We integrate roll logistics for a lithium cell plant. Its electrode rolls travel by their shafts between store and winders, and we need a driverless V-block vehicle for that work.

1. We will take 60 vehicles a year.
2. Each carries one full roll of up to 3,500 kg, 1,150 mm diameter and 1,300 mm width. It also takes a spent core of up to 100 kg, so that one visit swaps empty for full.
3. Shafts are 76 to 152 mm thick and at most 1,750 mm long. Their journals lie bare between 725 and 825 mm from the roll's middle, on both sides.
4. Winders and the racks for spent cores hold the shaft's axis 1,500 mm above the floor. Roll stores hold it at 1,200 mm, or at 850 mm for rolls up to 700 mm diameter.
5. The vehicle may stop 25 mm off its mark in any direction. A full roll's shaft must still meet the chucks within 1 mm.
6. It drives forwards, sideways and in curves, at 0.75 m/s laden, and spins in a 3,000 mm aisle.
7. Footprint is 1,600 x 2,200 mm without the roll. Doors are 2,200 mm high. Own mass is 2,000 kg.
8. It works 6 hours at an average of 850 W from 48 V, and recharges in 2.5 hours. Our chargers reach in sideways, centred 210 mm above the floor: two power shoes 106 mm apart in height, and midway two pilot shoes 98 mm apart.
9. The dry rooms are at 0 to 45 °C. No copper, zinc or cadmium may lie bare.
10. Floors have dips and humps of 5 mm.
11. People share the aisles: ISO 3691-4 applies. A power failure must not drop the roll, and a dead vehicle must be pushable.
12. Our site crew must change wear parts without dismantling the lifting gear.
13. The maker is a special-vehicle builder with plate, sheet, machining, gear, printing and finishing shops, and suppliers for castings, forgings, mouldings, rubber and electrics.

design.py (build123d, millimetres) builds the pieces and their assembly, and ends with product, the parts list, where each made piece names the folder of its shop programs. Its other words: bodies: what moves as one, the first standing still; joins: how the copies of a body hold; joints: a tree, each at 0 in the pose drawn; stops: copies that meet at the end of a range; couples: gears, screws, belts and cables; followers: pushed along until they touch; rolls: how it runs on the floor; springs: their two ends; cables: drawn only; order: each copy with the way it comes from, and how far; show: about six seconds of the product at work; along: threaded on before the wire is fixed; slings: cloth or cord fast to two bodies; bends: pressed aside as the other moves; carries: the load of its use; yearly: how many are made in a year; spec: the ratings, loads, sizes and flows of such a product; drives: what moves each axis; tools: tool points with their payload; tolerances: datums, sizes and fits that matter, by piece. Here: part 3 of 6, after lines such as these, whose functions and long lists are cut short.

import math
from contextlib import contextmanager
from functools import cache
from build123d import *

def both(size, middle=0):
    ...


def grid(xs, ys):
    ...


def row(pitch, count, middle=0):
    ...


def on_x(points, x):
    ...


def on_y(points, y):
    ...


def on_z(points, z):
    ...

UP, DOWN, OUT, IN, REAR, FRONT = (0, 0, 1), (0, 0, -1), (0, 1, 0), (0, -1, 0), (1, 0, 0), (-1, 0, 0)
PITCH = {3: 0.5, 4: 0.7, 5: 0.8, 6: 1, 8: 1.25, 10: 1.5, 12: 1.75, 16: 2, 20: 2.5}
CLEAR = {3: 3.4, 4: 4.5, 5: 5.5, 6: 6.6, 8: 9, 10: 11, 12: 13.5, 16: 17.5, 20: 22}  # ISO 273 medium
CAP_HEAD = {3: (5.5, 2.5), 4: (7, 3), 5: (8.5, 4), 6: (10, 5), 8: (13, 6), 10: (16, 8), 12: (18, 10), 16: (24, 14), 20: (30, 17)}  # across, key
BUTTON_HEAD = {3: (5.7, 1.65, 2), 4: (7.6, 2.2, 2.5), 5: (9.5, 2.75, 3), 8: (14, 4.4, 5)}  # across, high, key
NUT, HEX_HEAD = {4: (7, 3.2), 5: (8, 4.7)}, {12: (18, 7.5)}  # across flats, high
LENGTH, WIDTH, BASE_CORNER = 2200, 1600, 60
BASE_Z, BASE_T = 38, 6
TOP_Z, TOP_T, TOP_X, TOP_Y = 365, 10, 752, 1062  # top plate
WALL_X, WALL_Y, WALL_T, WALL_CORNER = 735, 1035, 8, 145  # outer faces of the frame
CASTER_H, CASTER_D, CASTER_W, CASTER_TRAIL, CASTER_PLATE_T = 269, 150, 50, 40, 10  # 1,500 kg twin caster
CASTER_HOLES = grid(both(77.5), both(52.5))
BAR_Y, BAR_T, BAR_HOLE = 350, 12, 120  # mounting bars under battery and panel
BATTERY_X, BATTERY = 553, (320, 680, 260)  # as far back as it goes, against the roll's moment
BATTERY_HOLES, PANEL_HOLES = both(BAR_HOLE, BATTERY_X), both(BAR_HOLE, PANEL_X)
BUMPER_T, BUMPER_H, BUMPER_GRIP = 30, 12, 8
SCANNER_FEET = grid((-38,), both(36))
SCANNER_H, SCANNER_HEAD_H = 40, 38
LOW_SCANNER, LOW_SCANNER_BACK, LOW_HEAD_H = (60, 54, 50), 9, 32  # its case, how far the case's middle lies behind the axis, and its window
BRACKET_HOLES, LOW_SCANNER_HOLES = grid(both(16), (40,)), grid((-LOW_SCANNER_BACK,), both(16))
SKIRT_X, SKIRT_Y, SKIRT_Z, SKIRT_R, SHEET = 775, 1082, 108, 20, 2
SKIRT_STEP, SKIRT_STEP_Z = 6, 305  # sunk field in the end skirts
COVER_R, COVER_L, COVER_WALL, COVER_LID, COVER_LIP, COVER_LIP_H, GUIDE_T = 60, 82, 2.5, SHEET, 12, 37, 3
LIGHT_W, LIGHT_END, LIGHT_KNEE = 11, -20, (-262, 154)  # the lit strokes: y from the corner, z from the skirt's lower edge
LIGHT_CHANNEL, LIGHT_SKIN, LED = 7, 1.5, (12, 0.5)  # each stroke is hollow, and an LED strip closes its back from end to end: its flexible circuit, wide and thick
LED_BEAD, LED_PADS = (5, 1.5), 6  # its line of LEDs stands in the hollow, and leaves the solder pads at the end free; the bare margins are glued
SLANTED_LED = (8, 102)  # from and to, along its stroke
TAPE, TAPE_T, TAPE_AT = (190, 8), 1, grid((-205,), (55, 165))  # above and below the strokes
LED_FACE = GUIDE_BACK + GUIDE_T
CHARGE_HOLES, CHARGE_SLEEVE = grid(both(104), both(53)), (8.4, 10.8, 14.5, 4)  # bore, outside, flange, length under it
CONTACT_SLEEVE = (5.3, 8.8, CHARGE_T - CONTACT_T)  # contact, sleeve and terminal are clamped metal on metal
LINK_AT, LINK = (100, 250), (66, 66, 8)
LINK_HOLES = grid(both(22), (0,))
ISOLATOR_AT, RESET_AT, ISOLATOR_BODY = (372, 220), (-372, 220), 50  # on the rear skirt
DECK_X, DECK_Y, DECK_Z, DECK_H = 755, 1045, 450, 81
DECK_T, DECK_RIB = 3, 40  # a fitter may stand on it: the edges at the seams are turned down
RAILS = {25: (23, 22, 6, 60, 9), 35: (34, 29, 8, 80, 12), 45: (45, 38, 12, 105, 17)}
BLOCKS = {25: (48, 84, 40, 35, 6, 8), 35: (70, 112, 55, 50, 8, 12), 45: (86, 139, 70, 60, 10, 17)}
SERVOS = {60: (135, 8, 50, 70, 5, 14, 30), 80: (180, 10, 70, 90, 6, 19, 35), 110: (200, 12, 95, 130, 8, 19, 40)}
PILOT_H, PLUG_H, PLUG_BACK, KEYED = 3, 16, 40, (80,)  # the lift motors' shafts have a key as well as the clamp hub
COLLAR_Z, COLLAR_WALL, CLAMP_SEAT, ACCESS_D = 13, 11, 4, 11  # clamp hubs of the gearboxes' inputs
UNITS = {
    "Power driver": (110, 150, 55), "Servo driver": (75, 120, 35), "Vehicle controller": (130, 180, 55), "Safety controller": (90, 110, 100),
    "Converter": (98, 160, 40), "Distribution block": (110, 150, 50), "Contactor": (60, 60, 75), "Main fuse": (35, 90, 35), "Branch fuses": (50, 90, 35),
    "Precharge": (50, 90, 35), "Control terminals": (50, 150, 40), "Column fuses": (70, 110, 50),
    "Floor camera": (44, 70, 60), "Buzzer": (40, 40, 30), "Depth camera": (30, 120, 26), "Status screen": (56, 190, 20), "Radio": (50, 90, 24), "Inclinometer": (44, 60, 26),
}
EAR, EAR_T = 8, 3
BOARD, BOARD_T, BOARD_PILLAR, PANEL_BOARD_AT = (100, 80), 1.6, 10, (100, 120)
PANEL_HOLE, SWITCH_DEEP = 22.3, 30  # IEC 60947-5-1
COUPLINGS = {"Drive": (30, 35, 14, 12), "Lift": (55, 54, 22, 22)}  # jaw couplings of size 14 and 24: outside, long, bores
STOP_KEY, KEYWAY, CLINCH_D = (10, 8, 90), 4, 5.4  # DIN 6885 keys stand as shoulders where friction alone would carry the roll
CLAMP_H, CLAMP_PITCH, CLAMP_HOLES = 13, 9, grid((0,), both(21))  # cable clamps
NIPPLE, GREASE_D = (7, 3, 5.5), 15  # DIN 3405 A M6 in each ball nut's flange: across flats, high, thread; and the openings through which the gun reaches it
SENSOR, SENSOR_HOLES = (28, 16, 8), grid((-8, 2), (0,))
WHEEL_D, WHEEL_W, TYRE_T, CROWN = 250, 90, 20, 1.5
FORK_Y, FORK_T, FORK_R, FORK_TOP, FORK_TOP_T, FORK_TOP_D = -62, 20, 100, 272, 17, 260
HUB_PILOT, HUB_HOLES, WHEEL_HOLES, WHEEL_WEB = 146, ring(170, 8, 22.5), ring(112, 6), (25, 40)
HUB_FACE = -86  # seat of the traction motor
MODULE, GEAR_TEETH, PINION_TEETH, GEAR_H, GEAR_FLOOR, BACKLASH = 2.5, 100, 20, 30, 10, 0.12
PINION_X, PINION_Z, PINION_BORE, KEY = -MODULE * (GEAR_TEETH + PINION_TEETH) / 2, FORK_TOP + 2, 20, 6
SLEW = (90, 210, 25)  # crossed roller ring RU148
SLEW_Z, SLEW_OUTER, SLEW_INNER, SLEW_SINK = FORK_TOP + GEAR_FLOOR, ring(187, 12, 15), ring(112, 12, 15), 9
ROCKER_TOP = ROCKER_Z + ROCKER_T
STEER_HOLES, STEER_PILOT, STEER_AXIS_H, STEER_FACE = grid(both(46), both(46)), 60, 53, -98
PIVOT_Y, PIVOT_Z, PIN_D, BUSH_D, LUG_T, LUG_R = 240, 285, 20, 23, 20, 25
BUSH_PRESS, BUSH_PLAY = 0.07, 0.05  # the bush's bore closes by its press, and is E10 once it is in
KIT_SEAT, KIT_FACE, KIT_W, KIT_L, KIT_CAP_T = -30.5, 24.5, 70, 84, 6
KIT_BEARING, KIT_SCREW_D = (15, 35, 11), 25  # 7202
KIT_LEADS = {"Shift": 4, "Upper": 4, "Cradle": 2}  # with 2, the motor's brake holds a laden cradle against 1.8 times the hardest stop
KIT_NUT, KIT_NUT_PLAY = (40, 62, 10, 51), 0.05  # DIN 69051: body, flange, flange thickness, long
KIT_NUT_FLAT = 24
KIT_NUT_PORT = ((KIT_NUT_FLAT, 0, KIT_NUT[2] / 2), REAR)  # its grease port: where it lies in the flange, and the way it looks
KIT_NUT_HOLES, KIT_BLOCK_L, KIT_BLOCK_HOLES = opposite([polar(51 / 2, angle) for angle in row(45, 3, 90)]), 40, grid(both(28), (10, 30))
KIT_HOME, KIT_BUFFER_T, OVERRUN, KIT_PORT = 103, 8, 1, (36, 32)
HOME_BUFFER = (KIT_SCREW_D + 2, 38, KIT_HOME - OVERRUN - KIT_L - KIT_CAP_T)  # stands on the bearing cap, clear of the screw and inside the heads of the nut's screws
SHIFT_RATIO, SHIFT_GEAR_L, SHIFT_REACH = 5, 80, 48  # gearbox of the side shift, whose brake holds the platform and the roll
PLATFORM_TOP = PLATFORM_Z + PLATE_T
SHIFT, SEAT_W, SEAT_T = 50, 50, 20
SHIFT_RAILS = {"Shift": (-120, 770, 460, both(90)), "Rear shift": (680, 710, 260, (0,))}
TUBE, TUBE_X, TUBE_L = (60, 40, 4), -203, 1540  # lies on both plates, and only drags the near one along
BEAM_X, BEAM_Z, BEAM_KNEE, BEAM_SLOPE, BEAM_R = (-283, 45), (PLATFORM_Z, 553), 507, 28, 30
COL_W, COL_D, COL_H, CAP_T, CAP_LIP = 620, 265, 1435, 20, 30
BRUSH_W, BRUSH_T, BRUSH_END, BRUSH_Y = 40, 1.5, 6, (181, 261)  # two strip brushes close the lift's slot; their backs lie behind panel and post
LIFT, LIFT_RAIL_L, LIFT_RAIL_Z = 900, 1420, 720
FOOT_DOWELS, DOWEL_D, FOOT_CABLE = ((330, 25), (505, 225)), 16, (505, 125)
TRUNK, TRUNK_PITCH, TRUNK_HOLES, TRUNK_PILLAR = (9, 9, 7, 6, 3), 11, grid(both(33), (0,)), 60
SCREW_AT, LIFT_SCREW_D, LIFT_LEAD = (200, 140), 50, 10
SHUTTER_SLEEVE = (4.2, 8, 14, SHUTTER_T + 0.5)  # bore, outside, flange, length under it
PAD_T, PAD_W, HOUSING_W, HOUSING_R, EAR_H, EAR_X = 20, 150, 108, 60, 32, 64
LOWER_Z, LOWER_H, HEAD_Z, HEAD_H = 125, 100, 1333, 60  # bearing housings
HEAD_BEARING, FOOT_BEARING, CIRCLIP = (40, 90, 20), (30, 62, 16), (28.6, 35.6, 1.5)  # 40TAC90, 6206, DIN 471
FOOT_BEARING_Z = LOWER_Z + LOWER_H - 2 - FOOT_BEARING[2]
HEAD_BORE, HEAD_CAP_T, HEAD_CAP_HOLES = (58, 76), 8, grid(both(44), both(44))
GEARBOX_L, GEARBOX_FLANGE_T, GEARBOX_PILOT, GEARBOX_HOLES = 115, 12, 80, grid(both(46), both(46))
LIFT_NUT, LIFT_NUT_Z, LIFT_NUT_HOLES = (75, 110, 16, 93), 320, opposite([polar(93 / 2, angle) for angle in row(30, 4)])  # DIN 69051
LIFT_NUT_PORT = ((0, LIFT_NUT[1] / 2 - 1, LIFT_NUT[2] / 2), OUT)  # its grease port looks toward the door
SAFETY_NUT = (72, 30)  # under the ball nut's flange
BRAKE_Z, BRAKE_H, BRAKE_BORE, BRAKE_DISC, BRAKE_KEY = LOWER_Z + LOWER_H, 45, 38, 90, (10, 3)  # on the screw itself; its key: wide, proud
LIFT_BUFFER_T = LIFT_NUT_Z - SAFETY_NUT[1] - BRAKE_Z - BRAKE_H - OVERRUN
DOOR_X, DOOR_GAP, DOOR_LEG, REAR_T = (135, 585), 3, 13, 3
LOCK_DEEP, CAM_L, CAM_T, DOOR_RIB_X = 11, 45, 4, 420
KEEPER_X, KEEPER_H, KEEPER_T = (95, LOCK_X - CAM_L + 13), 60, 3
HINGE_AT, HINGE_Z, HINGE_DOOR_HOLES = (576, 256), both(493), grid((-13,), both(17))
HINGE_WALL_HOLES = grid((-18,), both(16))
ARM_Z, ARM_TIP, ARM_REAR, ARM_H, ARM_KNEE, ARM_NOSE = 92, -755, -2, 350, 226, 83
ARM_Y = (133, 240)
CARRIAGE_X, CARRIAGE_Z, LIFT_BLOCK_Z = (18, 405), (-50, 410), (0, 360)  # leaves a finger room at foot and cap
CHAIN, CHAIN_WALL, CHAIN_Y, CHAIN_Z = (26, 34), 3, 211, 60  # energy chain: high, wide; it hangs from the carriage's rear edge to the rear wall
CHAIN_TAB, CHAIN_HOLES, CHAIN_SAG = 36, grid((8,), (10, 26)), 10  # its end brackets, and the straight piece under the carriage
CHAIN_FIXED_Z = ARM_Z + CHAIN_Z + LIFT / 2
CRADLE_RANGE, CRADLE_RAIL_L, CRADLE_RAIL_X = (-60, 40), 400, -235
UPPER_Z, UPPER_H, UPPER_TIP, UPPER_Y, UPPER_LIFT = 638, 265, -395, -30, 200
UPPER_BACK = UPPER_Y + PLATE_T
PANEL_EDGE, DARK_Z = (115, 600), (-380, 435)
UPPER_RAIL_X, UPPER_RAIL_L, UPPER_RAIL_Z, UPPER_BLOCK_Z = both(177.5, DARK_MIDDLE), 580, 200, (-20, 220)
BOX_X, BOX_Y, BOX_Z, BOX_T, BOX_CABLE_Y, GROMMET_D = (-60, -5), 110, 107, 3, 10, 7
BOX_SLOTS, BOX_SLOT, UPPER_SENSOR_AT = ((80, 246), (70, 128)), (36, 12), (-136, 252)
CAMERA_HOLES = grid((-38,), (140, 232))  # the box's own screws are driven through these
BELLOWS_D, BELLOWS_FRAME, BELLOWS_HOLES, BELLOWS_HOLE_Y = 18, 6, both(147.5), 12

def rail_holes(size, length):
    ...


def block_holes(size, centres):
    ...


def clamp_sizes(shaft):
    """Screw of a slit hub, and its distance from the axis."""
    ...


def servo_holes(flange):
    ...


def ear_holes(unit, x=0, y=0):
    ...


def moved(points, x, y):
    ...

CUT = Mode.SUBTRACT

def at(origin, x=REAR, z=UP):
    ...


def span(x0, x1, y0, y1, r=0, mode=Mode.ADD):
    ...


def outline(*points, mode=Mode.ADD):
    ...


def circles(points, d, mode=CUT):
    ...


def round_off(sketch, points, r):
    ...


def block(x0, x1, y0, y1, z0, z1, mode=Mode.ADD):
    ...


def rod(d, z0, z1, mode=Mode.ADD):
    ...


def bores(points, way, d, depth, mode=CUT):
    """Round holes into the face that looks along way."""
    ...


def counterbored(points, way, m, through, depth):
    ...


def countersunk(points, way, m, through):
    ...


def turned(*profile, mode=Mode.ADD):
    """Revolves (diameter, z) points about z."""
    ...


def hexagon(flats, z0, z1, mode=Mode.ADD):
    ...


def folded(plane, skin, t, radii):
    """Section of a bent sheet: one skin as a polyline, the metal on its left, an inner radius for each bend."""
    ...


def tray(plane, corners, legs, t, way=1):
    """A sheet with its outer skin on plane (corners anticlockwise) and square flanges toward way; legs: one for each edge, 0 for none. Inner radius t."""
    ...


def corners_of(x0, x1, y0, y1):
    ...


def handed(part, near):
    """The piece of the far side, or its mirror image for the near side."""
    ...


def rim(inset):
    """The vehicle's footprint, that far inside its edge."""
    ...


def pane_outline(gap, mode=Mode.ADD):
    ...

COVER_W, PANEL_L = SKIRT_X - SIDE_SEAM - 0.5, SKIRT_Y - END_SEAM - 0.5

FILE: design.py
def camera_box(near):
    depth = BOX_X[1] - BOX_X[0]
    with BuildPart() as part:
        tray(Plane.YZ.offset(BOX_X[0]), corners_of(UPPER_BACK, BOX_Y, BOX_Z, UPPER_H), (depth,) * 4, BOX_T)
        with BuildSketch(Plane.YZ.offset(BOX_X[0])):
            with Locations(*BOX_SLOTS):
                Rectangle(BOX_SLOT[0] + 1, BOX_SLOT[1] + 1)
            circles([(BOX_CABLE_Y, UPPER_SENSOR_AT[1])], GROMMET_D, Mode.ADD)  # the sensor's cable
        extrude(amount=BOX_T, mode=CUT)
        bores(on_y(CAMERA_HOLES, BOX_Y), OUT, CLEAR[4], BOX_Y - UPPER_BACK)
        block(BOX_X[1] - 12, BOX_X[1], UPPER_BACK, UPPER_BACK + BOX_T, 145, 160, CUT)  # cables
    return handed(part.part, near)


def make_far_camera_box():
    return camera_box(False)


def make_near_camera_box():
    return camera_box(True)


# ---------------------------------------------------------------- bought parts, to their catalogue sizes


def make_screw(head, m, length):
    tip = [(0, -length), (m - 1, -length), (m, 0.5 - length)]
    with BuildPart() as part:
        if head == "Cap":
            (across, key), high = CAP_HEAD[m], m
            turned(*tip, (m, 0), (across, 0), (across, 0.9 * m), (across - 0.2 * m, m), (0, m))
        elif head == "Button":
            across, high, key = BUTTON_HEAD[m]
            turned(*tip, (m, 0), (across, 0), (across, 0.15 * high), (0.8 * across, 0.6 * high), (0.45 * across, high), (0, high))
        else:
            high, key = 0, BUTTON_HEAD[m][2]
            turned(*tip, (m, -0.62 * m), (2.24 * m, 0), (0, 0))
        hexagon(key, high - 0.45 * m, high, CUT)
    return part.part


def make_bolt(m, length):
    with BuildPart() as part:
        turned((0, -length), (m - 1, -length), (m, 0.5 - length), (m, 0), (0, 0))
        hexagon(HEX_HEAD[m][0], 0, HEX_HEAD[m][1])
    return part.part


def make_nut(m):
    with BuildPart() as part:
        hexagon(NUT[m][0], 0, NUT[m][1])
        rod(m, 0, NUT[m][1], CUT)
    return part.part


def make_pillar(m, high, stud):
    """Hexagon spacer with a stud below and a thread above."""
    with BuildPart() as part:
        hexagon(2 * m, 0, high)
        rod(m, -stud, 0)
        rod(m, high - pillar_thread(m, high), high, CUT)
    return part.part


def pillar_thread(m, high):
    return min(2.4 * m, high - 2)


def make_sleeve(bore, outside, high):
    with BuildPart() as part:
        turned((bore, 0), (outside, 0), (outside, high), (bore, high))
    return part.part


def make_flanged_sleeve(bore, outside, flange, long):
    with BuildPart() as part:
        turned((bore, 0), (outside, 0), (outside, long), (flange, long), (flange, long + 1), (bore, long + 1))
    return part.part


def make_dowel():
    d = DOWEL_D + 0.02  # m6
    with BuildPart() as part:
        turned((0, 0), (d - 2, 0), (d, 1), (d, 39), (d - 2, 40), (0, 40))
    return part.part


def make_stop_key():
    """Stands on z = 0, half in its keyway."""
    wide, high, long = STOP_KEY
    with BuildPart() as part:
        with BuildSketch(Plane.XY.offset(-KEYWAY)):
            SlotOverall(long - 0.2, wide + 0.03)
        extrude(amount=high)
    return part.part


def make_clinch_nut():
    with BuildPart() as part:
        turned((4, -0.9), (CLINCH_D, -0.9), (CLINCH_D, 0), (7.9, 0), (7.9, 2), (4, 2))
    return part.part


def make_cable_clamp(cables, pitch, screw_y, m):
    """Split block that grips a row of cables running along x; its two halves are drawn as one"""
    with BuildPart() as part:
        block(-8, 8, *both(screw_y + 7), 0, CLAMP_H)
        for y, d in zip(row(pitch, len(cables)), cables):
            bores([(8, y, CLAMP_H / 2)], REAR, d, 16)
        bores(on_z(grid((0,), both(screw_y)), CLAMP_H), UP, CLEAR[m], CLAMP_H)
    return part.part


def make_race(size, outer):
    bore, outside, wide = size
    middle, ball = bore + (outside - bore) * 0.33, wide / 4
    track = [(middle, 0), (middle, wide / 2 - ball), (middle + 2 * ball, wide / 2), (middle, wide / 2 + ball), (middle, wide)]
    with BuildPart() as part:
        turned(*((d + 0.1 * outer, z) for d, z in track), *((outside if outer else bore - 0.0005 * bore, z) for z in (wide, 0)))  # tight on its k5 journal
    return part.part


def make_bush():
    bore, outside = PIN_D + BUSH_PLAY + BUSH_PRESS, BUSH_D + BUSH_PRESS
    with BuildPart() as part:
        turned((bore, 2), (30, 2), (30, 0), (outside, 0), (outside, -LUG_T), (bore, -LUG_T))
    return part.part


def rail_section(size, play):
    wide, high = RAILS[size][:2]
    half = [(wide / 2, 0), (wide / 2, 0.35 * high), (0.36 * wide, 0.5 * high), (0.36 * wide, 0.62 * high), (wide / 2, 0.75 * high), (wide / 2, high)]
    half = [(y + play, z + play * (z == high)) for y, z in half]
    outline(*half, *((-y, z) for y, z in half[::-1]))


def make_rail(size, length):
    _, high, m, _, sink = RAILS[size]
    with BuildPart() as part:
        with BuildSketch(Plane.YZ):
            rail_section(size, 0)
        extrude(amount=length / 2, both=True)
        counterbored(on_z(grid(rail_holes(size, length), (0,)), high), UP, m, high, sink)
    return part.part


def make_rail_block(size):
    wide, long, top, _, m, deep = BLOCKS[size]
    with BuildPart() as part:
        block(*both(0.36 * long), *both(wide / 2), 0.14 * top, top)
        block(*both(long / 2), *both(wide / 2 - 1), 0.14 * top, top - 2)
        with BuildSketch(Plane.YZ):
            rail_section(size, 0.04)
        extrude(amount=long, both=True, mode=CUT)
        bores(on_z(block_holes(size, [(0, 0)]), top), UP, m, deep)
    return part.part


def make_servo(flange):
    """Stator, brake and encoder in their case; the shaft points to +z, the plugs to +x."""
    long, thick, pilot, _, m, shaft, _ = SERVOS[flange]
    with BuildPart() as part:
        with BuildSketch() as face:
            Rectangle(flange, flange)
            chamfer(face.vertices(), flange / 20)
            circles(servo_holes(flange), CLEAR[m])
        extrude(amount=-thick)
        with BuildSketch(Plane.XY.offset(-thick)):
            Rectangle(flange, flange)
            for x, y in servo_holes(flange):
                span(x - math.copysign(m + 1, x), math.copysign(flange, x), y - math.copysign(m + 1, y), math.copysign(flange, y), 3, CUT)
        extrude(amount=thick - long + 20)
        rod(flange - 6, -long, 20 - long)  # encoder cap
        rod(pilot - 0.03, 0, PILOT_H)
        block(flange / 2, flange / 2 + PLUG_H, -14, 14, PLUG_BACK - long - 10, PLUG_BACK - long + 10)
        turned((0, PILOT_H), (shaft + 0.1, PILOT_H), (shaft + 0.1, -20), (0.55 * flange + 1, -20), (0.55 * flange + 1, -0.55 * long), (shaft + 0.1, -0.55 * long),
               (shaft + 0.1, 24 - long), (0, 24 - long), mode=CUT)
    return part.part


def make_rotor(flange):
    long, _, _, _, _, shaft, out = SERVOS[flange]
    with BuildPart() as part:
        turned((0, out), (shaft - 1, out), (shaft, out - 0.5), (shaft, -20.2), (0.55 * flange, -20.2), (0.55 * flange, 0.2 - 0.55 * long), (shaft, 0.2 - 0.55 * long), (shaft, 25 - long), (0, 25 - long))
        if flange in KEYED:
            shaft_key(shaft, 8, out - 2)
    return part.part


def slit_hub(shaft, outside, z, long):
    """Slits a hub toward +x and bores it for the screw that draws it shut from +y."""
    m, r = clamp_sizes(shaft)
    block(0, outside, -0.75, 0.75, *both(long / 2, z), CUT)
    bores([(r, outside, z)], OUT, CAP_HEAD[m][0] + 0.5, outside - CLAMP_SEAT)
    bores([(r, CLAMP_SEAT, z)], OUT, CLEAR[m], CLAMP_SEAT)
    bores([(r, 0, z)], OUT, m, outside)


def motor_seat(place, flange, reach):
    """Cuts a gearbox's input side: the motor's pilot, its threads and the room of the input shaft."""
    _, _, pilot, _, m, shaft, _ = SERVOS[flange]
    way = place.z_axis.direction
    bores([place.position], way, pilot, PILOT_H + 1)
    bores([place.position], way, shaft + 12.1, reach)
    bores([place.position], way, shaft + 2 * COLLAR_WALL + 3, COLLAR_Z + 8)
    bores([(place * Pos(clamp_sizes(shaft)[1], -80, -COLLAR_Z)).position], -place.y_axis.direction, ACCESS_D, 80)
    bores([(place * Pos(x, y)).position for x, y in servo_holes(flange)], way, m, 2.5 * m)


def make_gearbox_input(flange, reach):
    """Sun shaft with its clamp hub, from the motor's face along +z."""
    shaft, out = SERVOS[flange][5:]
    with BuildPart() as part:
        collar, (low, high) = shaft + 2 * COLLAR_WALL, both(7, COLLAR_Z)
        turned((shaft, low), (collar, low), (collar, high), (shaft + 12, high), (shaft + 12, reach - 0.5), (0, reach - 0.5), (0, out + 2), (shaft, out + 2))
        slit_hub(shaft, collar, COLLAR_Z, 30)
        if flange in KEYED:
            shaft_key(shaft, 0, out + 2, 0.02, CUT)
    return part.part


HUB_SEAT, LIFT_SEAT, STEER_SEAT = at((0, HUB_FACE, 0), UP, IN), at((0, 0, -GEARBOX_L), REAR, DOWN), at((0, STEER_FACE, STEER_AXIS_H), REAR, IN)
HUB_REACH, SUN_L, LIFT_REACH, STEER_REACH = 86, 20, 75, 85


def make_wheel_gearbox():
    with BuildPart() as part:
        bores([(0, FORK_Y, 0)], OUT, HUB_PILOT - 0.05, FORK_Y - HUB_FACE, Mode.ADD)
        bores([(0, FORK_Y + 14, 0)], OUT, 192, 14, Mode.ADD)
        bores([(0, 10, 0)], OUT, 156, 10 - FORK_Y, Mode.ADD)
        bores([(0, 10, 0)], OUT, 110.1, 10 - HUB_FACE - HUB_REACH + SUN_L)
        bores(on_y(HUB_HOLES, FORK_Y), IN, 10, 14)
        motor_seat(HUB_SEAT, 110, HUB_REACH)
    return part.part


def make_wheel_carrier():
    with BuildPart() as part:
        bores([(0, WHEEL_WEB[0], 0)], OUT, 110, WHEEL_WEB[0] - HUB_FACE - HUB_REACH + SUN_L - 0.1, Mode.ADD)
        bores([(0, HUB_FACE + HUB_REACH, 0)], OUT, SERVOS[110][5] + 12.2, SUN_L)
        bores([(0, WHEEL_WEB[0], 0)], OUT, 140, WHEEL_WEB[0] - 10.1, Mode.ADD)
        bores([(0, WHEEL_WEB[0] + 8, 0)], OUT, 79.95, 8, Mode.ADD)
        bores(on_y(WHEEL_HOLES, WHEEL_WEB[0]), OUT, 10, WHEEL_WEB[0] - 10.1)
    return part.part


def make_wheel_centre():
    with BuildPart() as part:
        bores([(0, WHEEL_W / 2, 0)], OUT, WHEEL_D - 2 * TYRE_T, WHEEL_W, Mode.ADD)
        bores([(0, WHEEL_W / 2, 0)], OUT, 190, WHEEL_W / 2 - WHEEL_WEB[1])
        bores([(0, WHEEL_WEB[0], 0)], OUT, 190, WHEEL_W)
        bores([(0, WHEEL_W / 2, 0)], OUT, 80, WHEEL_W)
        bores(on_y(WHEEL_HOLES, WHEEL_W / 2), OUT, CLEAR[10], WHEEL_W)
    return part.part


def make_tyre():
    """Crowned, so that it does not run on an edge when the rocker swings."""
    r, w = WHEEL_D / 2, WHEEL_W / 2
    with BuildPart() as part:
        with BuildSketch() as section:
            with BuildLine():
                Polyline((r - CROWN, -w), (r - TYRE_T, -w), (r - TYRE_T, w), (r - CROWN, w))
                ThreePointArc((r - CROWN, w), (r, 0), (r - CROWN, -w))
            make_face()
            round_off(section, grid((r,), both(w)), 5)
        revolve(section.sketch, Axis.Y)
    return part.part


def make_slew_race(outer):
    bore, outside, high = SLEW
    with BuildPart() as part:
        if outer:
            turned((150.1, 0), (outside - 0.04, 0), (outside - 0.04, high), (150.1, high), (150.1, 17), (159.1, 12.5), (150.1, 8))
            counterbored(on_z(SLEW_OUTER, high), UP, 8, high, SLEW_SINK)
        else:
            turned((bore, 0), (150, 0), (150, 8.05), (158.9, 12.5), (150, 16.95), (150, high), (bore, high))
            bores(on_z(SLEW_INNER, high), UP, 8, high)
    return part.part


def make_steering_gearbox():
    with BuildPart() as part:
        with BuildSketch():
            RectangleRounded(108, 108, 8)
            circles(STEER_HOLES, CLEAR[6])
        extrude(amount=10)
        rod(STEER_PILOT - 0.04, -4, 0)
        block(-40, 40, -40, 40, 10, STEER_AXIS_H + 40)
        bores([(0, STEER_FACE + 24, STEER_AXIS_H)], IN, 79, -STEER_FACE - 24, Mode.ADD)
        block(-31, 31, STEER_FACE, 0, *both(31, STEER_AXIS_H))
        rod(25.1, -4, STEER_AXIS_H + 20, CUT)
        motor_seat(STEER_SEAT, 60, STEER_REACH + 4)
    return part.part


def make_steering_shaft():
    shoulder, end = PINION_Z + GEAR_H - ROCKER_TOP, PINION_Z + 0.5 - ROCKER_TOP
    with BuildPart() as part:
        turned((0, end), (PINION_BORE - 1, end), (PINION_BORE - 0.02, end + 0.5), (PINION_BORE - 0.02, shoulder), (25, shoulder), (25, STEER_AXIS_H + 19.9), (0, STEER_AXIS_H + 19.9))
        block(0, PINION_BORE / 2 + 2.5, *both(KEY / 2 - 0.01), end + 2, shoulder - 2)  # with its key
        rod(6, end, end + 16, CUT)
    return part.part


def make_lift_gearbox():
    with BuildPart() as part:
        with BuildSketch():
            RectangleRounded(HOUSING_W, HOUSING_W, 8)
            circles(GEARBOX_HOLES, CLEAR[8])
        extrude(amount=-GEARBOX_FLANGE_T)
        rod(GEARBOX_PILOT - 0.04, 0, 4)
        rod(90, -GEARBOX_L, 0)
        with BuildSketch(Plane.XY.offset(-GEARBOX_L)):
            RectangleRounded(80, 80, 6)
        extrude(amount=25)
        rod(40.1, LIFT_REACH - GEARBOX_L, 0, CUT)
        rod(22.1, 0, 4, CUT)
        motor_seat(LIFT_SEAT, 80, LIFT_REACH)
    return part.part


SHIFT_SEAT = at((0, 0, -SHIFT_GEAR_L), FRONT, DOWN)


def make_shift_gearbox():
    """Its output side has the sizes of a 60 mm servo flange."""
    _, thick, pilot, _, m, shaft, _ = SERVOS[60]
    with BuildPart() as part:
        with BuildSketch():
            RectangleRounded(60, 60, 3)
            circles(servo_holes(60), CLEAR[m])
        extrude(amount=-thick)
        rod(pilot - 0.03, 0, PILOT_H)
        rod(59, -SHIFT_GEAR_L, 0)
        with BuildSketch(Plane.XY.offset(-SHIFT_GEAR_L)):
            RectangleRounded(60, 60, 3)
        extrude(amount=24)
        rod(40.1, SHIFT_REACH - SHIFT_GEAR_L - 10, 0, CUT)
        rod(shaft + 0.1, 0, PILOT_H, CUT)
        motor_seat(SHIFT_SEAT, 60, SHIFT_REACH)
    return part.part


def make_shift_shaft():
    start, (shaft, out) = SHIFT_REACH - SHIFT_GEAR_L + 0.1, SERVOS[60][5:]
    with BuildPart() as part:
        turned((0, start), (shaft + 12.2, start), (shaft + 12.2, start - 10), (40, start - 10), (40, -0.1), (shaft, -0.1), (shaft, out), (0, out))
    return part.part


def make_lift_shaft():
    with BuildPart() as part:
        turned((0, LIFT_REACH - GEARBOX_L + 0.1), (40, LIFT_REACH - GEARBOX_L + 0.1), (40, -0.1), (22, -0.1), (22, 40), (0, 40))
        shaft_key(22, 17, 39)
    return part.part


def shaft_key(shaft, z0, z1, play=0, mode=Mode.ADD):
    """DIN 6885 key, or its keyway; toward -x."""
    wide, proud = (KEY, 2.5) if shaft <= 22 else BRAKE_KEY
    block(-shaft / 2 - proud - 15 * play, 0, *both(wide / 2 - 0.01 + play), z0, z1, mode)


def make_coupling(outside, long, first, second):
    """Jaw coupling with a clamp hub at each end; the large one has keyways too."""
    with BuildPart() as part:
        spider = [(outside, 0.4 * long), (outside - 2, 0.4 * long), (outside - 2, 0.6 * long), (outside, 0.6 * long)]
        turned((0, 0), (outside, 0), *spider, (outside, long), (0, long))
        rod(first, 0, long / 2, CUT)
        rod(second, long / 2, long, CUT)
        for shaft, z in coupling_hubs(outside, long, first, second):
            slit_hub(shaft, outside, z, long / 3)
        if first > 20:
            shaft_key(first, 0, long, 0.02, CUT)
    return part.part


def coupling_hubs(outside, long, first, second):
    return (first, long / 6), (second, 5 * long / 6)


def kit_end(stroke):
    return KIT_HOME + stroke + KIT_NUT[3] + OVERRUN + KIT_BUFFER_T


def make_ball_screw(stroke):
    """Bought with its ends machined: coupling seat, lock nut thread, bearing journal and a tapped tip."""
    end = kit_end(stroke)
    with BuildPart() as part:
        turned((0, 33), (12, 33), (12, 52), (KIT_BEARING[0], 52), (KIT_BEARING[0], KIT_L), (20, KIT_L), (20, KIT_L + KIT_CAP_T + 1),
               (KIT_SCREW_D, KIT_L + KIT_CAP_T + 1), (KIT_SCREW_D, end), (8, end), (8, end - 16), (0, end - 16))
    return part.part


def make_lift_screw():
    journal, head = FOOT_BEARING_Z + FOOT_BEARING[2], HEAD_Z + HEAD_H - 2 * HEAD_BEARING[2]
    with BuildPart() as part:
        turned((0, LOWER_Z + 46), (22, LOWER_Z + 46), (22, journal - 20), (FOOT_BEARING[0], journal - 20), (FOOT_BEARING[0], journal), (BRAKE_BORE, journal), (BRAKE_BORE, BRAKE_Z + BRAKE_H),
               (LIFT_SCREW_D, BRAKE_Z + BRAKE_H), (LIFT_SCREW_D, head), (HEAD_BEARING[0], head), (HEAD_BEARING[0], HEAD_Z + HEAD_H + 26), (0, HEAD_Z + HEAD_H + 26))
        turned(*corners_of(CIRCLIP[0], CIRCLIP[1], FOOT_BEARING_Z - CIRCLIP[2] - 0.1, FOOT_BEARING_Z), mode=CUT)
        shaft_key(22, LOWER_Z + 47, LOWER_Z + 69)
        shaft_key(BRAKE_BORE, BRAKE_Z + 6, BRAKE_Z + BRAKE_H - 6)
    return part.part


def brake_rotor_profile(play):
    hub, disc = BRAKE_BORE + 22 + 2 * play, BRAKE_DISC + 2 * play
    return (hub, 2 - 20 * play), (hub, 8 - play), (disc, 8 - play), (disc, 18 + play), (hub, 18 + play), (hub, BRAKE_H - 2 + 20 * play)


def make_brake():
    """Flange, armature, springs and coil in their case; the plug points to +x."""
    with BuildPart() as part:
        with BuildSketch():
            RectangleRounded(HOUSING_W, HOUSING_W, 8)
            circles(HEAD_CAP_HOLES, CLEAR[8])
        extrude(amount=BRAKE_H)
        block(HOUSING_W / 2, HOUSING_W / 2 + 10, -8, 8, 22, 38)
        turned((0, 0), *brake_rotor_profile(0.1), (0, BRAKE_H), mode=CUT)
    return part.part


def make_brake_rotor():
    with BuildPart() as part:
        turned((BRAKE_BORE + 0.02, 2), *brake_rotor_profile(0), (BRAKE_BORE + 0.02, BRAKE_H - 2))
        shaft_key(BRAKE_BORE, 0, BRAKE_H, 0.02, CUT)
    return part.part


def make_circlip():
    groove, outside, thick = CIRCLIP
    with BuildPart() as part:
        with BuildSketch():
            Circle(outside / 2)
            span(groove / 2 - 1, groove / 2 + 5, -6, 6, 2)
            Circle(groove / 2, mode=CUT)
            span(0, outside, -1, 1, mode=CUT)
            circles(grid((groove / 2 + 2.5,), both(3.5)), 2)
        extrude(amount=-thick)
    return part.part


def make_ball_nut(size, screw, holes, m, port, safety_nut=None):
    (body, flange, thick, long), (mouth, way) = size, port
    with BuildPart() as part:
        with BuildSketch():
            Circle(flange / 2)
            if flange < 100:
                Rectangle(2 * KIT_NUT_FLAT, flange, mode=Mode.INTERSECT)
            circles(holes, CLEAR[m])
        extrude(amount=thick)
        rod(body, thick, long)
        if safety_nut:
            rod(safety_nut[0], -safety_nut[1], 0)
        rod(screw + 0.1, -long, long, CUT)
        bores([Vector(*mouth) + Vector(*way)], way, 11, 1)  # the nipple's seat
        bores([mouth], way, 6, NIPPLE[2] + 1)
        bores([mouth], way, 2.5, flange / 2)  # on to the balls' track
    return part.part


def make_lock_nut(thread, outside, high):
    with BuildPart() as part:
        turned((thread, 0), (outside * 0.85, 0), (outside, 1.5), (outside, high), (thread, high))
        with PolarLocations(outside / 2, 4):
            Box(outside / 8, outside / 7, 2 * high, mode=CUT)
    return part.part


def make_caster_plate():
    with BuildPart() as part:
        with BuildSketch():
            RectangleRounded(185, 134, 12)
            circles(CASTER_HOLES, 14)
        extrude(amount=-CASTER_PLATE_T)
        turned((0, -CASTER_PLATE_T), (110, -CASTER_PLATE_T), (110, -28), (50, -28), (50, -42), (64, -42), (64, -48), (0, -48))
    return part.part


def make_caster_fork():
    """Its sprung swinging arm is drawn rigid, as it stands under the empty vehicle"""
    axle = CASTER_D / 2 - CASTER_H
    with BuildPart() as part:
        rod(116, -58, -28)
        with BuildSketch(Plane.XZ):
            outline((-50, -57), (55, -57), (CASTER_TRAIL + 30, axle), (CASTER_TRAIL - 28, axle - 10))
            circles([(CASTER_TRAIL, axle)], 60, Mode.ADD)
            circles([(CASTER_TRAIL, axle)], 25.1)
        extrude(amount=14.8, both=True)
        turned((0, -28), (50.1, -28), (50.1, -41.9), (64.2, -41.9), (64.2, -48.2), (0, -48.2), mode=CUT)
    return part.part


def make_caster_wheels():
    out = 15 + CASTER_W
    with BuildPart() as part:
        for side in (1, -1):
            bores([(0, side * out, 0)], (0, side, 0), CASTER_D, CASTER_W, Mode.ADD)
        fillet(part.edges().filter_by(GeomType.CIRCLE), 4)
        for side in (1, -1):
            bores([(0, side * out, 0)], (0, side, 0), CASTER_D - 45, 10)
        bores([(0, out - 2, 0)], OUT, 25, 2 * out - 4, Mode.ADD)
    return part.part


def make_unit(name):
    """A cased unit with two mounting ears and a row of keyed sockets on top."""
    w, l, h = UNITS[name]
    with BuildPart() as part:
        with BuildSketch():
            RectangleRounded(w, l, 3)
        extrude(amount=h)
        with BuildSketch():
            RectangleRounded(min(w, 40), l + 4 * EAR, 3)
            circles(ear_holes(name), CLEAR[4])
        extrude(amount=EAR_T)
        if h > 30:
            with Locations(*on_z(grid((0,), row(l / 3, 3)), h)):
                Box(min(w - 10, 30), l / 3 - 6, 8, mode=CUT)
    return part.part


def make_battery():
    w, l, h = BATTERY
    with BuildPart() as part:
        with BuildSketch():
            RectangleRounded(w, l, 8)
        extrude(amount=h)
        with BuildSketch():
            Rectangle(w - 40, 2 * BAR_Y + 20)
            circles(grid([x - BATTERY_X for x in BATTERY_HOLES], both(BAR_Y)), CLEAR[8])
        extrude(amount=5)
        bores([(-130, y, h + 16) for y in (-280, 0, 280)], UP, 26, 16, Mode.ADD)  # minus, data and plus plugs
        for y in both(200):  # lifting eyes
            block(-25, 25, *both(4, y), h, h + 36)
            bores([(0, y + 4, h + 18)], OUT, 22, 8)
    return part.part


def make_bumper():
    """One half of the rim; its steel-cored jaws grip the base plate's edge. The switching chamber is drawn solid"""
    with BuildPart() as part:
        with BuildSketch():
            add(rim(0))
            add(rim(BUMPER_T), mode=CUT)
            span(-WIDTH, 0.5, -LENGTH, LENGTH, mode=CUT)
        extrude(amount=BUMPER_H / 2, both=True)
        extrude(rim(BUMPER_T - BUMPER_GRIP), BASE_T / 2 - 0.2, both=True, mode=CUT)
    return part.part


def make_scanner_body():
    with BuildPart() as part:
        with BuildSketch():
            Circle(54)
            span(-54, 0, -48, 48, 6)
        extrude(amount=SCANNER_H)
        bores([(-72, 0, 11)], FRONT, 14, 18, Mode.ADD)  # service socket
        bores(on_z(SCANNER_FEET, SCANNER_H), UP, CLEAR[5], SCANNER_H)
        bores(on_z(SCANNER_FEET, SCANNER_H), UP, 10, 6)
    return part.part


def make_scanner_head(foot, top, high):
    with BuildPart() as part:
        turned((0, 0), (foot, 0), (top, high - 2), (top - 4, high), (0, high))
    return part.part


def make_low_scanner():
    """Hangs from z = 0; origin on the beam's axis."""
    long, wide, high = LOW_SCANNER
    with BuildPart() as part:
        with BuildSketch():
            span(*both(long / 2, -LOW_SCANNER_BACK), *both(wide / 2), 5)
        extrude(amount=-high)
        bores(on_z(LOW_SCANNER_HOLES, 0), UP, 4, 10)
    return part.part


def make_optical_link():
    with BuildPart() as part:
        with BuildSketch():
            RectangleRounded(*LINK[:2], 3)
        extrude(amount=LINK[2])
        bores(on_z(LINK_HOLES, 0), DOWN, 4, 7)
    return part.part


def make_window_tape():
    with BuildPart() as part:
        with BuildSketch():
            pane_outline(2)
            pane_outline(12, CUT)
        extrude(amount=TAPE_T)
    return part.part


def make_foam_tape():
    with BuildPart() as part:
        block(0, TAPE_T, *both(TAPE[0] / 2), *both(TAPE[1] / 2))
    return part.part


def make_bent_led(end):
    """Follows the light guide's back round the corner, from y = end; it shines toward +x."""
    with BuildPart() as part:
        for (wide, thick), face, start in ((LED, LED_FACE, end), (LED_BEAD, LED_FACE - LED_BEAD[1], end + LED_PADS)):
            with BuildSketch():
                for inset, mode in ((face, Mode.ADD), (face + thick, CUT)):
                    span(-COVER_W - inset, -inset, -PANEL_L - inset, -inset, COVER_R - inset, mode)
                span(-COVER_R, 0, start, LIGHT_END, mode=Mode.INTERSECT)
            extrude(amount=wide / 2, both=True)
    return part.part


def make_straight_led():
    with BuildPart() as part:
        block(-LED[1], 0, *SLANTED_LED, *both(LED[0] / 2))
        block(0, LED_BEAD[1], SLANTED_LED[0], SLANTED_LED[1] - LED_PADS, *both(LED_BEAD[0] / 2))
    return part.part


def make_panel_switch(knob, high):
    """Head above z = 0; threaded neck for a 22 mm hole and contact block below."""
    with BuildPart() as part:
        turned((0, high), (knob * 0.6, high), (knob, high - 3), (knob, high - 8), (24, high - 8), (24, 4), (30, 4), (30, 0), (22, 0), (22, -12), (20, -12), (20, -SWITCH_DEEP), (0, -SWITCH_DEEP))
    return part.part


def make_isolator():
    """Goes in from behind the panel, whose back is z = 0."""
    with BuildPart() as part:
        block(*both(ISOLATOR_BODY / 2), *both(ISOLATOR_BODY / 2), -ISOLATOR_BODY, 0)
        rod(22, 0, 11)
        block(-10, 10, -3, 3, 11, 24)
    return part.part


def make_sensor():
    with BuildPart() as part:
        with BuildSketch():
            RectangleRounded(*SENSOR[:2], 2)
            circles(SENSOR_HOLES, CLEAR[3])
        extrude(amount=SENSOR[2])
    return part.part


def make_stereo_camera():
    """Two lens windows toward -x; origin inside the box's front outer edge."""
    with BuildPart() as part:
        block(0, 36, -62, 0, BOX_Z + 10, UPPER_H - 8)
        fillet(part.edges().filter_by(Axis.Z), BOX_T + 0.5)
        for y, z in BOX_SLOTS:
            block(-BOX_T, 0, *both(BOX_SLOT[0] / 2, y - BOX_Y + BOX_T), *both(BOX_SLOT[1] / 2, z))
        bores(on_y(moved(CAMERA_HOLES, -BOX_X[0] - BOX_T, 0), 0), OUT, 4, 10)
    return part.part


def make_snap_in(w, h, rim, panel, deep):
    """Flush pull: a rim, a dished body and two barbs behind the panel."""
    with BuildPart() as part:
        block(*both(w / 2), *both(h / 2), 0, 1)
        block(*both(w / 2 - rim - 0.1), *both(h / 2 - rim - 0.1), -deep, 0)
        block(*both(w / 2 - rim + 0.5), -6, 6, -deep, -panel)
        block(*both(w / 2 - rim - 1.6), *both(h / 2 - rim - 1.6), 1.2 - deep, 1, CUT)
    return part.part


def make_grease_plug():
    with BuildPart() as part:
        turned((0, 1.5), (19, 1.5), (21, 0), (GREASE_D + 0.5, 0), (GREASE_D + 0.5, -SHEET), (0, -SHEET))
    return part.part


def make_nipple():
    flats, high, long = NIPPLE
    with BuildPart() as part:
        hexagon(flats, 0, high)
        rod(6, -long, 0)
        turned((0, -long), (2, -long), (2, high - 1.5), (5, high), (0, high), mode=CUT)
    return part.part


CHAIN_X = (CARRIAGE_X[1], COL_W - REAR_T)  # the faces that the chain's two legs lie on

def make_energy_chain():
    """As it hangs with the lift down; its links are drawn as one duct"""
    (high, wide), middle, r = CHAIN, sum(CHAIN_X) / 2, (CHAIN_X[1] - CHAIN_X[0]) / 2
    bend = ARM_Z + CHAIN_Z - CHAIN_SAG
    with BuildPart() as part:
        for wall, mode in ((0, Mode.ADD), (CHAIN_WALL, CUT)):
            with BuildSketch(Plane.XZ) as side:
                circles([(middle, bend)], 2 * (r - wall), Mode.ADD)
                circles([(middle, bend)], 2 * (r - high + wall))
                span(*CHAIN_X, bend, bend + r, mode=CUT)
                span(CHAIN_X[0] + wall, CHAIN_X[0] + high - wall, bend, ARM_Z + CHAIN_Z)
                span(CHAIN_X[1] - high + wall, CHAIN_X[1] - wall, bend, CHAIN_FIXED_Z)
            extrude(side.sketch, wide / 2 - wall, both=True, mode=mode)
    return part.part


def make_chain_end():
    """Open end bracket; its back lies on x = 0."""
    high, wide = CHAIN
    with BuildPart() as part:
        block(0, high, *both(wide / 2), 0, CHAIN_TAB)
        block(CHAIN_WALL, high, *both(wide / 2 - CHAIN_WALL), 0, CHAIN_TAB, CUT)
        bores(on_x([(side * y, z) for y, z in CHAIN_HOLES for side in (1, -1)], CHAIN_WALL), REAR, CLEAR[4], CHAIN_WALL)
    return part.part


def make_slot_brush():
    """6 of back and 34 of bristles, which are drawn as a sheet, and left out where the arm has pushed them aside"""
    with BuildPart() as part:
        with BuildSketch(Plane.YZ):
            span(0, BRUSH_W, BRUSH_END, COL_H - BRUSH_END)
            span(BRUSH_Y[1] - ARM_Y[1] - 1, BRUSH_W, ARM_Z - BRUSH_END, ARM_Z + ARM_H + BRUSH_END, mode=CUT)
        extrude(amount=BRUSH_T / 2, both=True)
    return part.part


def make_grommet():
    with BuildPart() as part:
        turned((3.2, 1.5), (9, 1.5), (10, 0), (GROMMET_D + 0.3, 0), (GROMMET_D + 0.3, -BOX_T), (3.2, -BOX_T))
    return part.part


def make_bellows(length, pleats):
    """Stands between its two end frames."""
    pitch = (length - 2 * BELLOWS_FRAME) / pleats
    folds = [((BELLOWS_D - 1) * (1 - k % 2), BELLOWS_FRAME + k * pitch / 2) for k in range(2 * pleats + 1)]
    with BuildPart() as part:
        with BuildSketch(Plane.YZ):
            outline(*folds, *((y + 1, z) for y, z in folds[::-1]))
            span(0, BELLOWS_D, BELLOWS_FRAME, BELLOWS_FRAME + 1)
            span(0, BELLOWS_D, length - BELLOWS_FRAME - 1, length - BELLOWS_FRAME)
        extrude(amount=(PANEL_EDGE[1] - PANEL_EDGE[0]) / 2, both=True)
    return part.part


def make_bellows_frame():
    with BuildPart() as part:
        block(*both((PANEL_EDGE[1] - PANEL_EDGE[0]) / 2), 0, BELLOWS_D, 0, BELLOWS_FRAME)
        countersunk(on_z(grid(BELLOWS_HOLES, (BELLOWS_HOLE_Y,)), BELLOWS_FRAME), UP, 4, BELLOWS_FRAME)
    return part.part


HINGE_SKIN, HINGE_WALL = COL_D - SHEET - HINGE_AT[1], COL_W - REAR_T - HINGE_AT[0]


def make_hinge_leaf():
    with BuildPart() as part:
        block(-22, 0, 1, HINGE_SKIN, -25, 25)
        rod(12, -25, 25)
        block(-7, 7, -7, 8, -10.1, 10.1, CUT)
        rod(6.06, -25, 25, CUT)
        bores(on_y(HINGE_DOOR_HOLES, HINGE_SKIN), OUT, 4, 6)
    return part.part


def make_hinge_arm():
    with BuildPart() as part:
        rod(12, -10, 10)
        rod(6, -25, 25)
        block(-4, 4, -22, 0, -10, 10)
        block(-4, HINGE_WALL, -22, -14, -10, 10)
        block(HINGE_WALL - 7, HINGE_WALL, -25, -11, -24, 24)
        bores(on_x(HINGE_WALL_HOLES, HINGE_WALL), REAR, 4, 7)
    return part.part


def make_lock_case():
    with BuildPart() as part:
        turned((12.1, 3), (24, 3), (27, 0), (19, 0), (19, CAM_T + 0.1 - LOCK_DEEP), (12.1, CAM_T + 0.1 - LOCK_DEEP))
    return part.part


def make_lock_spindle():
    with BuildPart() as part:
        turned((0, 4.5), (15, 4.5), (15, 3.1), (12, 3.1), (12, CAM_T - LOCK_DEEP), (0, CAM_T - LOCK_DEEP))
        block(-3, 3, -3, 3, 0.1 - LOCK_DEEP, 0)
        bores([(0, 0, -LOCK_DEEP)], DOWN, 4, 8)
        block(-6, 6, -1, 1, 2, 4.5, CUT)
    return part.part


def make_lock_cam():
    with BuildPart() as part:
        rod(20, -LOCK_DEEP, CAM_T - LOCK_DEEP)
        block(-CAM_L, 0, -9, 9, -LOCK_DEEP, CAM_T - LOCK_DEEP)
        block(-CAM_L, 10 - CAM_L, -9, 9, CAM_T - LOCK_DEEP, -SHEET - KEEPER_T - 0.4)
        chamfer(part.edges().group_by(Axis.Z)[-1].filter_by(Axis.X), 1.2)  # lead-in ramps
        block(-3.02, 3.02, -3.02, 3.02, -LOCK_DEEP, 0, CUT)
    return part.part


def make_earth_strap():
    with BuildPart() as part:
        extrude(folded(Plane.XZ, [(90, -BASE_Z + 3.5), (45, -BASE_Z + 3.5), (20, 0), (-12, 0)], 3, (4, 4)), 12, both=True)
        rod(CLEAR[5], -3, 0, CUT)
    return part.part


# ---------------------------------------------------------------- parts list

YELLOW, DARK, FRAME_GREY = "#ffb72b paint", "#48494b paint", "#3c3d40 paint"
S355, DC01, C45, ALU, ALU_SHEET = "structural steel S355", "steel DC01", "steel C45", "aluminium 6061-T6", "aluminium 5052-H32"
MADE = {
    FRAME_GREY: {S355: ["Base plate", "Top plate", "Side wall", "End wall", "Rib", "Rail web", "Bay web", "Driver plate", "Corner shelf", "Middle shelf", "Stop shelf", "Frame lug", "Mount bar", "Hoist block",
                        "Shift seat", "Rear shift seat", "Riser", "Rocker", "Rocker lug", "Steering stop", "Fork top", "Fork leg", "Corner pad", "End plinth", "Side plinth"], DC01: ["Scanner bracket"]},
    YELLOW: {DC01: ["Back beam cover", "Back beam end", "Bellows guard", "Front panel", "Far rear wall",
                    "Near rear wall", "Switch bracket", "Far arm shell", "Near arm shell", "Far arm wall", "Near arm wall", "Arm lid"],
             S355: ["Platform plate", "Front tube", "Column foot", "Far spine", "Near spine", "Mast tube", "Lift seat", "Upper seat", "Lower pad", "Head pad", "Far arm plate", "Near arm plate", "Stop cup"],
             ALU_SHEET: ["Column cap", "Side skirt", "Charging skirt", "Front skirt", "Rear skirt", "Corner panel A", "Corner panel B", "Corner post", "Door", "Door rib", "Door keeper"], "PA12": ["Scanner corner", "Plain corner"]},
    DARK: {S355: ["Front deck", "Corner deck", "Rear deck", "Deck hatch", "Deck strip"], DC01: ["Beam cover", "Near beam end", "Far beam end"], ALU_SHEET: ["Window frame", "Far dark panel", "Near dark panel"]},
    "nickel": {S355: ["Far slide", "Near slide", "Far cradle root", "Near cradle root", "Cradle strut", "Far cradle", "Near cradle", "Far upper arm", "Near upper arm", "Bearing cap", "Head cap"],
               DC01: ["Far camera box", "Near camera box"], "alloy steel 42CrMo4": ["Pivot pin"], C45: ["Spring post", "Slew hub", "Lower housing", "Head housing", "Lift nut block"]},
    "blackened steel": {"alloy steel 42CrMo4": ["Ring gear", "Pinion"], "spring steel": ["Suspension spring"]},
    "aluminium": {ALU: ["Drive housing", "Nut block"], ALU_SHEET: ["Electrics panel"]},
    "stainless steel": {"stainless steel 304": ["Scanner roof", "Nut shim"]},
    "#4a4b4d plastic": {"acetal (POM)": ["Charging plate", "Motor shutter"]},
    "#9a9ea1 plastic": {"phenolic laminate": ["Liner"]},
    "#3a3d42 plastic": {"acrylic": ["Window pane"]},
    "#35f0d5 plastic": {"PA12": ["Light guide A", "Light guide B"]},
    "copper": {"copper": ["Power contact", "Pilot contact"]},  # thinly gold-plated, as no copper may lie bare; the finish names only their reddish colour
    "green plastic": {"FR4": ["IO board"]},
}
PIECES, MAKERS = {}, {}
for finish, groups in MADE.items():
    for material, names in groups.items():
        for name in names:
            folder = name.lower().replace(" ", "_")
            PIECES[name], MAKERS[name] = {"folder": folder, "material": material, "finish": finish}, globals()["make_" + folder]


def buy(name, what, maker, *sizes, grams=None, finish="steel", material="steel", threads=(), **more):
    MAKERS[name] = lambda: maker(*sizes)
    PIECES[name] = {"bought": what, "finish": finish, "material": material, **({"grams": grams} if grams else {}), **({"threads": list(threads)} if threads else {}), **more}


def thread(m, points, way, depth, male=False, pitch=None):
    """Threads that run from points against way."""
    return [{"male": male, "d": m, "pitch": pitch or PITCH[m], "from": tuple(p), "to": tuple(Vector(*p) - Vector(*way) * depth)} for p in points]


def hub_threads(hubs):
    return [t for shaft, z in hubs for m, r in [clamp_sizes(shaft)] for t in thread(m, [(r, -0.75, z)], OUT, 2.5 * m)]


def port_thread(port):
    return thread(6, port[:1], port[1], NIPPLE[2] + 1)


def motor_threads(place, flange):
    m = SERVOS[flange][4]
    return thread(m, [tuple((place * Pos(x, y)).position) for x, y in servo_holes(flange)], tuple(place.z_axis.direction), 2.5 * m)


BLACK, GREY = "black plastic", "grey plastic"
for name, flange, rating, grams in (("Traction", 110, "1500 W 4.8 N m 3000 rpm, brake 10 N m", 7600), ("Lift", 80, "1000 W 3.2 N m 3000 rpm, brake 4 N m", 4200),
                                    ("Servo", 60, "400 W 1.27 N m 3000 rpm, brake 1.5 N m", 1800)):
    what = f"servo motor 48 V {rating}, safety-rated multi-turn absolute encoder, {flange} mm flange"
    buy(f"{name} motor", what, make_servo, flange, grams=0.75 * grams, finish="black paint", material="aluminium")
    buy(f"{name} rotor", what, make_rotor, flange, grams=0.25 * grams)
what = "planetary hub gearbox 45:1, 500 N m, 20 kN radial, sealed"
buy("Wheel gearbox", what, make_wheel_gearbox, grams=9000, finish="black paint", threads=[*thread(10, on_y(HUB_HOLES, FORK_Y), IN, 14), *motor_threads(HUB_SEAT, 110)])
buy("Wheel gearbox input", what, make_gearbox_input, 110, HUB_REACH, grams=300, threads=hub_threads([(SERVOS[110][5], COLLAR_Z)]))
buy("Wheel carrier", what, make_wheel_carrier, grams=3800, threads=thread(10, on_y(WHEEL_HOLES, WHEEL_WEB[0]), OUT, WHEEL_WEB[0] - 10.1))
what = "right-angle planetary gearbox 40:1, 120 N m, sealed, keyed shaft"
buy("Steering gearbox", what, make_steering_gearbox, grams=4200, finish="aluminium", threads=motor_threads(STEER_SEAT, 60))
buy("Steering gearbox input", what, make_gearbox_input, 60, STEER_REACH, grams=180, threads=hub_threads([(SERVOS[60][5], COLLAR_Z)]))
buy("Steering shaft", what, make_steering_shaft, grams=450, threads=thread(6, [(0, 0, PINION_Z + 0.5 - ROCKER_TOP)], DOWN, 16))
what = "planetary gearbox 20:1, 140 N m, sealed"
buy("Lift gearbox", what, make_lift_gearbox, grams=3600, finish="aluminium", threads=motor_threads(LIFT_SEAT, 80))
buy("Lift gearbox input", what, make_gearbox_input, 80, LIFT_REACH, grams=300, threads=hub_threads([(SERVOS[80][5], COLLAR_Z)]))
buy("Lift gearbox shaft", what, make_lift_shaft, grams=600)
what = "planetary gearbox 5:1, 40 N m, sealed"
buy("Shift gearbox", what, make_shift_gearbox, grams=750, finish="aluminium", threads=motor_threads(SHIFT_SEAT, 60))
buy("Shift gearbox input", what, make_gearbox_input, 60, SHIFT_REACH, grams=130, threads=hub_threads([(SERVOS[60][5], COLLAR_Z)]))
buy("Shift gearbox shaft", what, make_shift_shaft, grams=170)
what = "polyurethane drive wheel 250 x 90, 2000 kg"
buy("Drive wheel", what, make_wheel_centre, grams=6900, finish="black paint")
buy("Drive tyre", what, make_tyre, grams=1550, finish="#b98a6a rubber", material="polyurethane")
what = "sealed crossed roller bearing RU148, 90 x 210 x 25"
buy("Slewing outer ring", what, make_slew_race, True, grams=2900)
buy("Slewing inner ring", what, make_slew_race, False, grams=2000, threads=thread(8, on_z(SLEW_INNER, SLEW[2]), UP, SLEW[2]))
what = "spring-loaded twin swivel caster 150 x 50, 1500 kg, 1.5 kN/mm over 12 mm, preload set by a nut"
buy("Caster plate", what, make_caster_plate, grams=3300, finish="black paint")
buy("Caster fork", what, make_caster_fork, grams=4500, finish="black paint")
buy("Caster wheels", what, make_caster_wheels, grams=5600, finish="#b98a6a plastic", material="polyurethane")
for name, size, length, kg_a_metre, block_grams in (("Lift", 45, LIFT_RAIL_L, 10.4, 2730), *((name, 45, length, 10.4, 2730) for name, (_, _, length, _) in SHIFT_RAILS.items()),
                                                    ("Cradle", 35, CRADLE_RAIL_L, 6.3, 1450), ("Upper", 25, UPPER_RAIL_L, 3.2, 510)):
    what = f"profile rail guide size {size} x {length}, with wipers and long-term lubricators"
    buy(f"{name} rail", what, make_rail, size, length, grams=kg_a_metre * length)
    buy(f"{name} rail block", what, make_rail_block, size, grams=block_grams, threads=thread(BLOCKS[size][4], on_z(block_holes(size, [(0, 0)]), BLOCKS[size][2]), UP, BLOCKS[size][5]))
for name, stroke in (("Shift", 2 * SHIFT), ("Cradle", CRADLE_RANGE[1] - CRADLE_RANGE[0]), ("Upper", UPPER_LIFT)):
    what = f"ball screw 25 x {KIT_LEADS[name]}, stroke {stroke}, ends machined, M6 grease port in the flange"
    buy(f"{name} ball screw", what, make_ball_screw, stroke, threads=[*thread(8, [(0, 0, kit_end(stroke))], UP, 16), *thread(KIT_BEARING[0], [(0, 0, 52)], DOWN, 11, True, 1)])
    buy(f"{name} ball nut", what, make_ball_nut, KIT_NUT, KIT_SCREW_D, KIT_NUT_HOLES, 6, KIT_NUT_PORT, threads=port_thread(KIT_NUT_PORT))
what = "ball screw 50 x 10 with safety nut, stroke 900, ends machined, M6 grease port in the flange"
buy("Lift ball screw", what, make_lift_screw, threads=thread(HEAD_BEARING[0], [(0, 0, HEAD_Z + HEAD_H + 26)], UP, 27, True, 1.5))
buy("Lift ball nut", what, make_ball_nut, LIFT_NUT, LIFT_SCREW_D, LIFT_NUT_HOLES, 10, LIFT_NUT_PORT, SAFETY_NUT, threads=port_thread(LIFT_NUT_PORT))
what = "spring-applied holding brake 24 V 30 W, 45 N m, keyed bore 38"  # the rated roll turns the screw with 27 N m
buy("Lift brake", what, make_brake, grams=2700, finish="black paint")
buy("Lift brake rotor", what, make_brake_rotor, grams=600)
for name, size, what in (("Drive bearing", KIT_BEARING, "sealed angular contact bearing 7202, 15 x 35 x 11"), ("Head bearing", HEAD_BEARING, "thrust angular contact bearing 40TAC90, 40 x 90 x 20"),
                         ("Foot bearing", FOOT_BEARING, "sealed ball bearing 6206, 30 x 62 x 16")):
    buy(f"{name} outer ring", what, make_race, size, True)
    buy(f"{name} inner ring", what, make_race, size, False)
buy("Retaining ring", "retaining ring DIN 471 30 x 1.5", make_circlip, material="spring steel", flexible=True)
buy("Drive lock nut", "precision lock nut M15 x 1", make_lock_nut, 15, 25, 8, threads=thread(15, [(0, 0, 8)], UP, 8, pitch=1))
buy("Lift lock nut", "precision lock nut M40 x 1.5", make_lock_nut, 40, 62, 22, threads=thread(40, [(0, 0, 22)], UP, 22, pitch=1.5))
for name, torque, grams in (("Drive", 12.5, 45), ("Lift", 60, 280)):
    sizes = COUPLINGS[name]
    buy(f"{name} coupling", "backlash-free clamping jaw coupling {} x {}, bores {} and {}, {} N m".format(*sizes, torque), make_coupling, *sizes, grams=grams, finish="aluminium", material="aluminium",
        threads=hub_threads(coupling_hubs(*sizes)))
buy("Drive buffer", "buffer ring 24.2 x 40 x 8, 90 Shore A", make_sleeve, KIT_SCREW_D - 0.8, 40, KIT_BUFFER_T, finish="black rubber", material="rubber NBR")
buy("Home buffer", "buffer ring 27 x 38 x 12, 98 Shore A", make_sleeve, *HOME_BUFFER, finish="black rubber", material="polyurethane")
buy("Lift buffer", "buffer ring 52 x 74 x 19", make_sleeve, 52, 74, LIFT_BUFFER_T, finish="black rubber", material="rubber NBR")
buy("Charging sleeve", "flanged compression limiter for M8, 4 long", make_flanged_sleeve, *CHARGE_SLEEVE, material="stainless steel 304")
buy("Shutter sleeve", "flanged spacer for M4, 8 x 3.5", make_flanged_sleeve, *SHUTTER_SLEEVE, material="stainless steel 304")
buy("Contact sleeve", "tinned copper spacer 5.3 x 8.8 x 6", make_sleeve, *CONTACT_SLEEVE, material="copper")
buy("Ring terminal", "tinned ring terminal M5", make_sleeve, 5.3, 13, 1, material="copper")  # its eye only, without the crimp barrel
buy("End washer", "heavy washer 9 x 40 x 4", make_sleeve, CLEAR[8], 40, 4)
buy("Pinion washer", "heavy washer 6.6 x 26 x 3", make_sleeve, CLEAR[6], 26, 3)
buy("Pivot bush", "flanged polymer bush 20 x 23 x 22", make_bush, finish=GREY, material="acetal (POM)")
buy("Dowel", "ISO2338 16x40", make_dowel)
buy("Stop key", "parallel key DIN 6885 A 10 x 8 x 90", make_stop_key)
what = "energy chain 26 x 34, bend radius 93, with end brackets"
buy("Energy chain", what, make_energy_chain, grams=330, finish=BLACK, material="PA6")
buy("Chain end", what, make_chain_end, grams=15, finish=BLACK, material="PA6")
buy("Slot brush", "self-adhesive strip brush 40 x 1423", make_slot_brush, finish="#ffb72b plastic", material="PA6", flexible=True)
buy("Grease nipple", "flush grease nipple DIN 3405 A M6", make_nipple, material="stainless steel 304", threads=thread(6, [(0, 0, -NIPPLE[2])], DOWN, NIPPLE[2], True))
buy("Cable clamp", "split cable clamp for 5, 9 and 5 mm", make_cable_clamp, (5, 9, 5), CLAMP_PITCH, CLAMP_HOLES[1][1], 4, finish=BLACK, material="PA6")
buy("Trunk clamp", "split cable clamp for 9, 9, 7, 6 and 3 mm", make_cable_clamp, TRUNK, TRUNK_PITCH, TRUNK_HOLES[1][0], 5, finish=BLACK, material="PA6")
MAKERS["Clinch nut"], PIECES["Clinch nut"] = make_clinch_nut, {"bought": "CLINCH M4", "finish": "stainless steel", "material": "stainless steel 304"}
for name, m, high, stud in (("Deck pillar", 5, DECK_Z - DECK_T - TOP_Z, 8), ("Beam pillar", 5, BEAM_Z[1] - SHEET - PLATFORM_TOP - TUBE[1], 6), ("Beam end pillar", 5, BEAM_Z[1] - SHEET - PLATFORM_TOP, 8),
                            ("Skirt pillar", 5, SKIRT_X - SKIRT_STEP - SHEET - WALL_X, 8), ("Charging pillar", 8, SKIRT_Y - SHEET - WALL_Y, 8), ("Board pillar", 3, BOARD_PILLAR, 5), ("Clamp pillar", 5, TRUNK_PILLAR, 8)):
    buy(name, f"stainless hexagon spacer M{m} x {high}, male and female", make_pillar, m, high, stud, material="stainless steel 304",
        threads=[*thread(m, [(0, 0, high)], UP, pillar_thread(m, high)), *thread(m, [(0, 0, -stud)], DOWN, stud, True)])
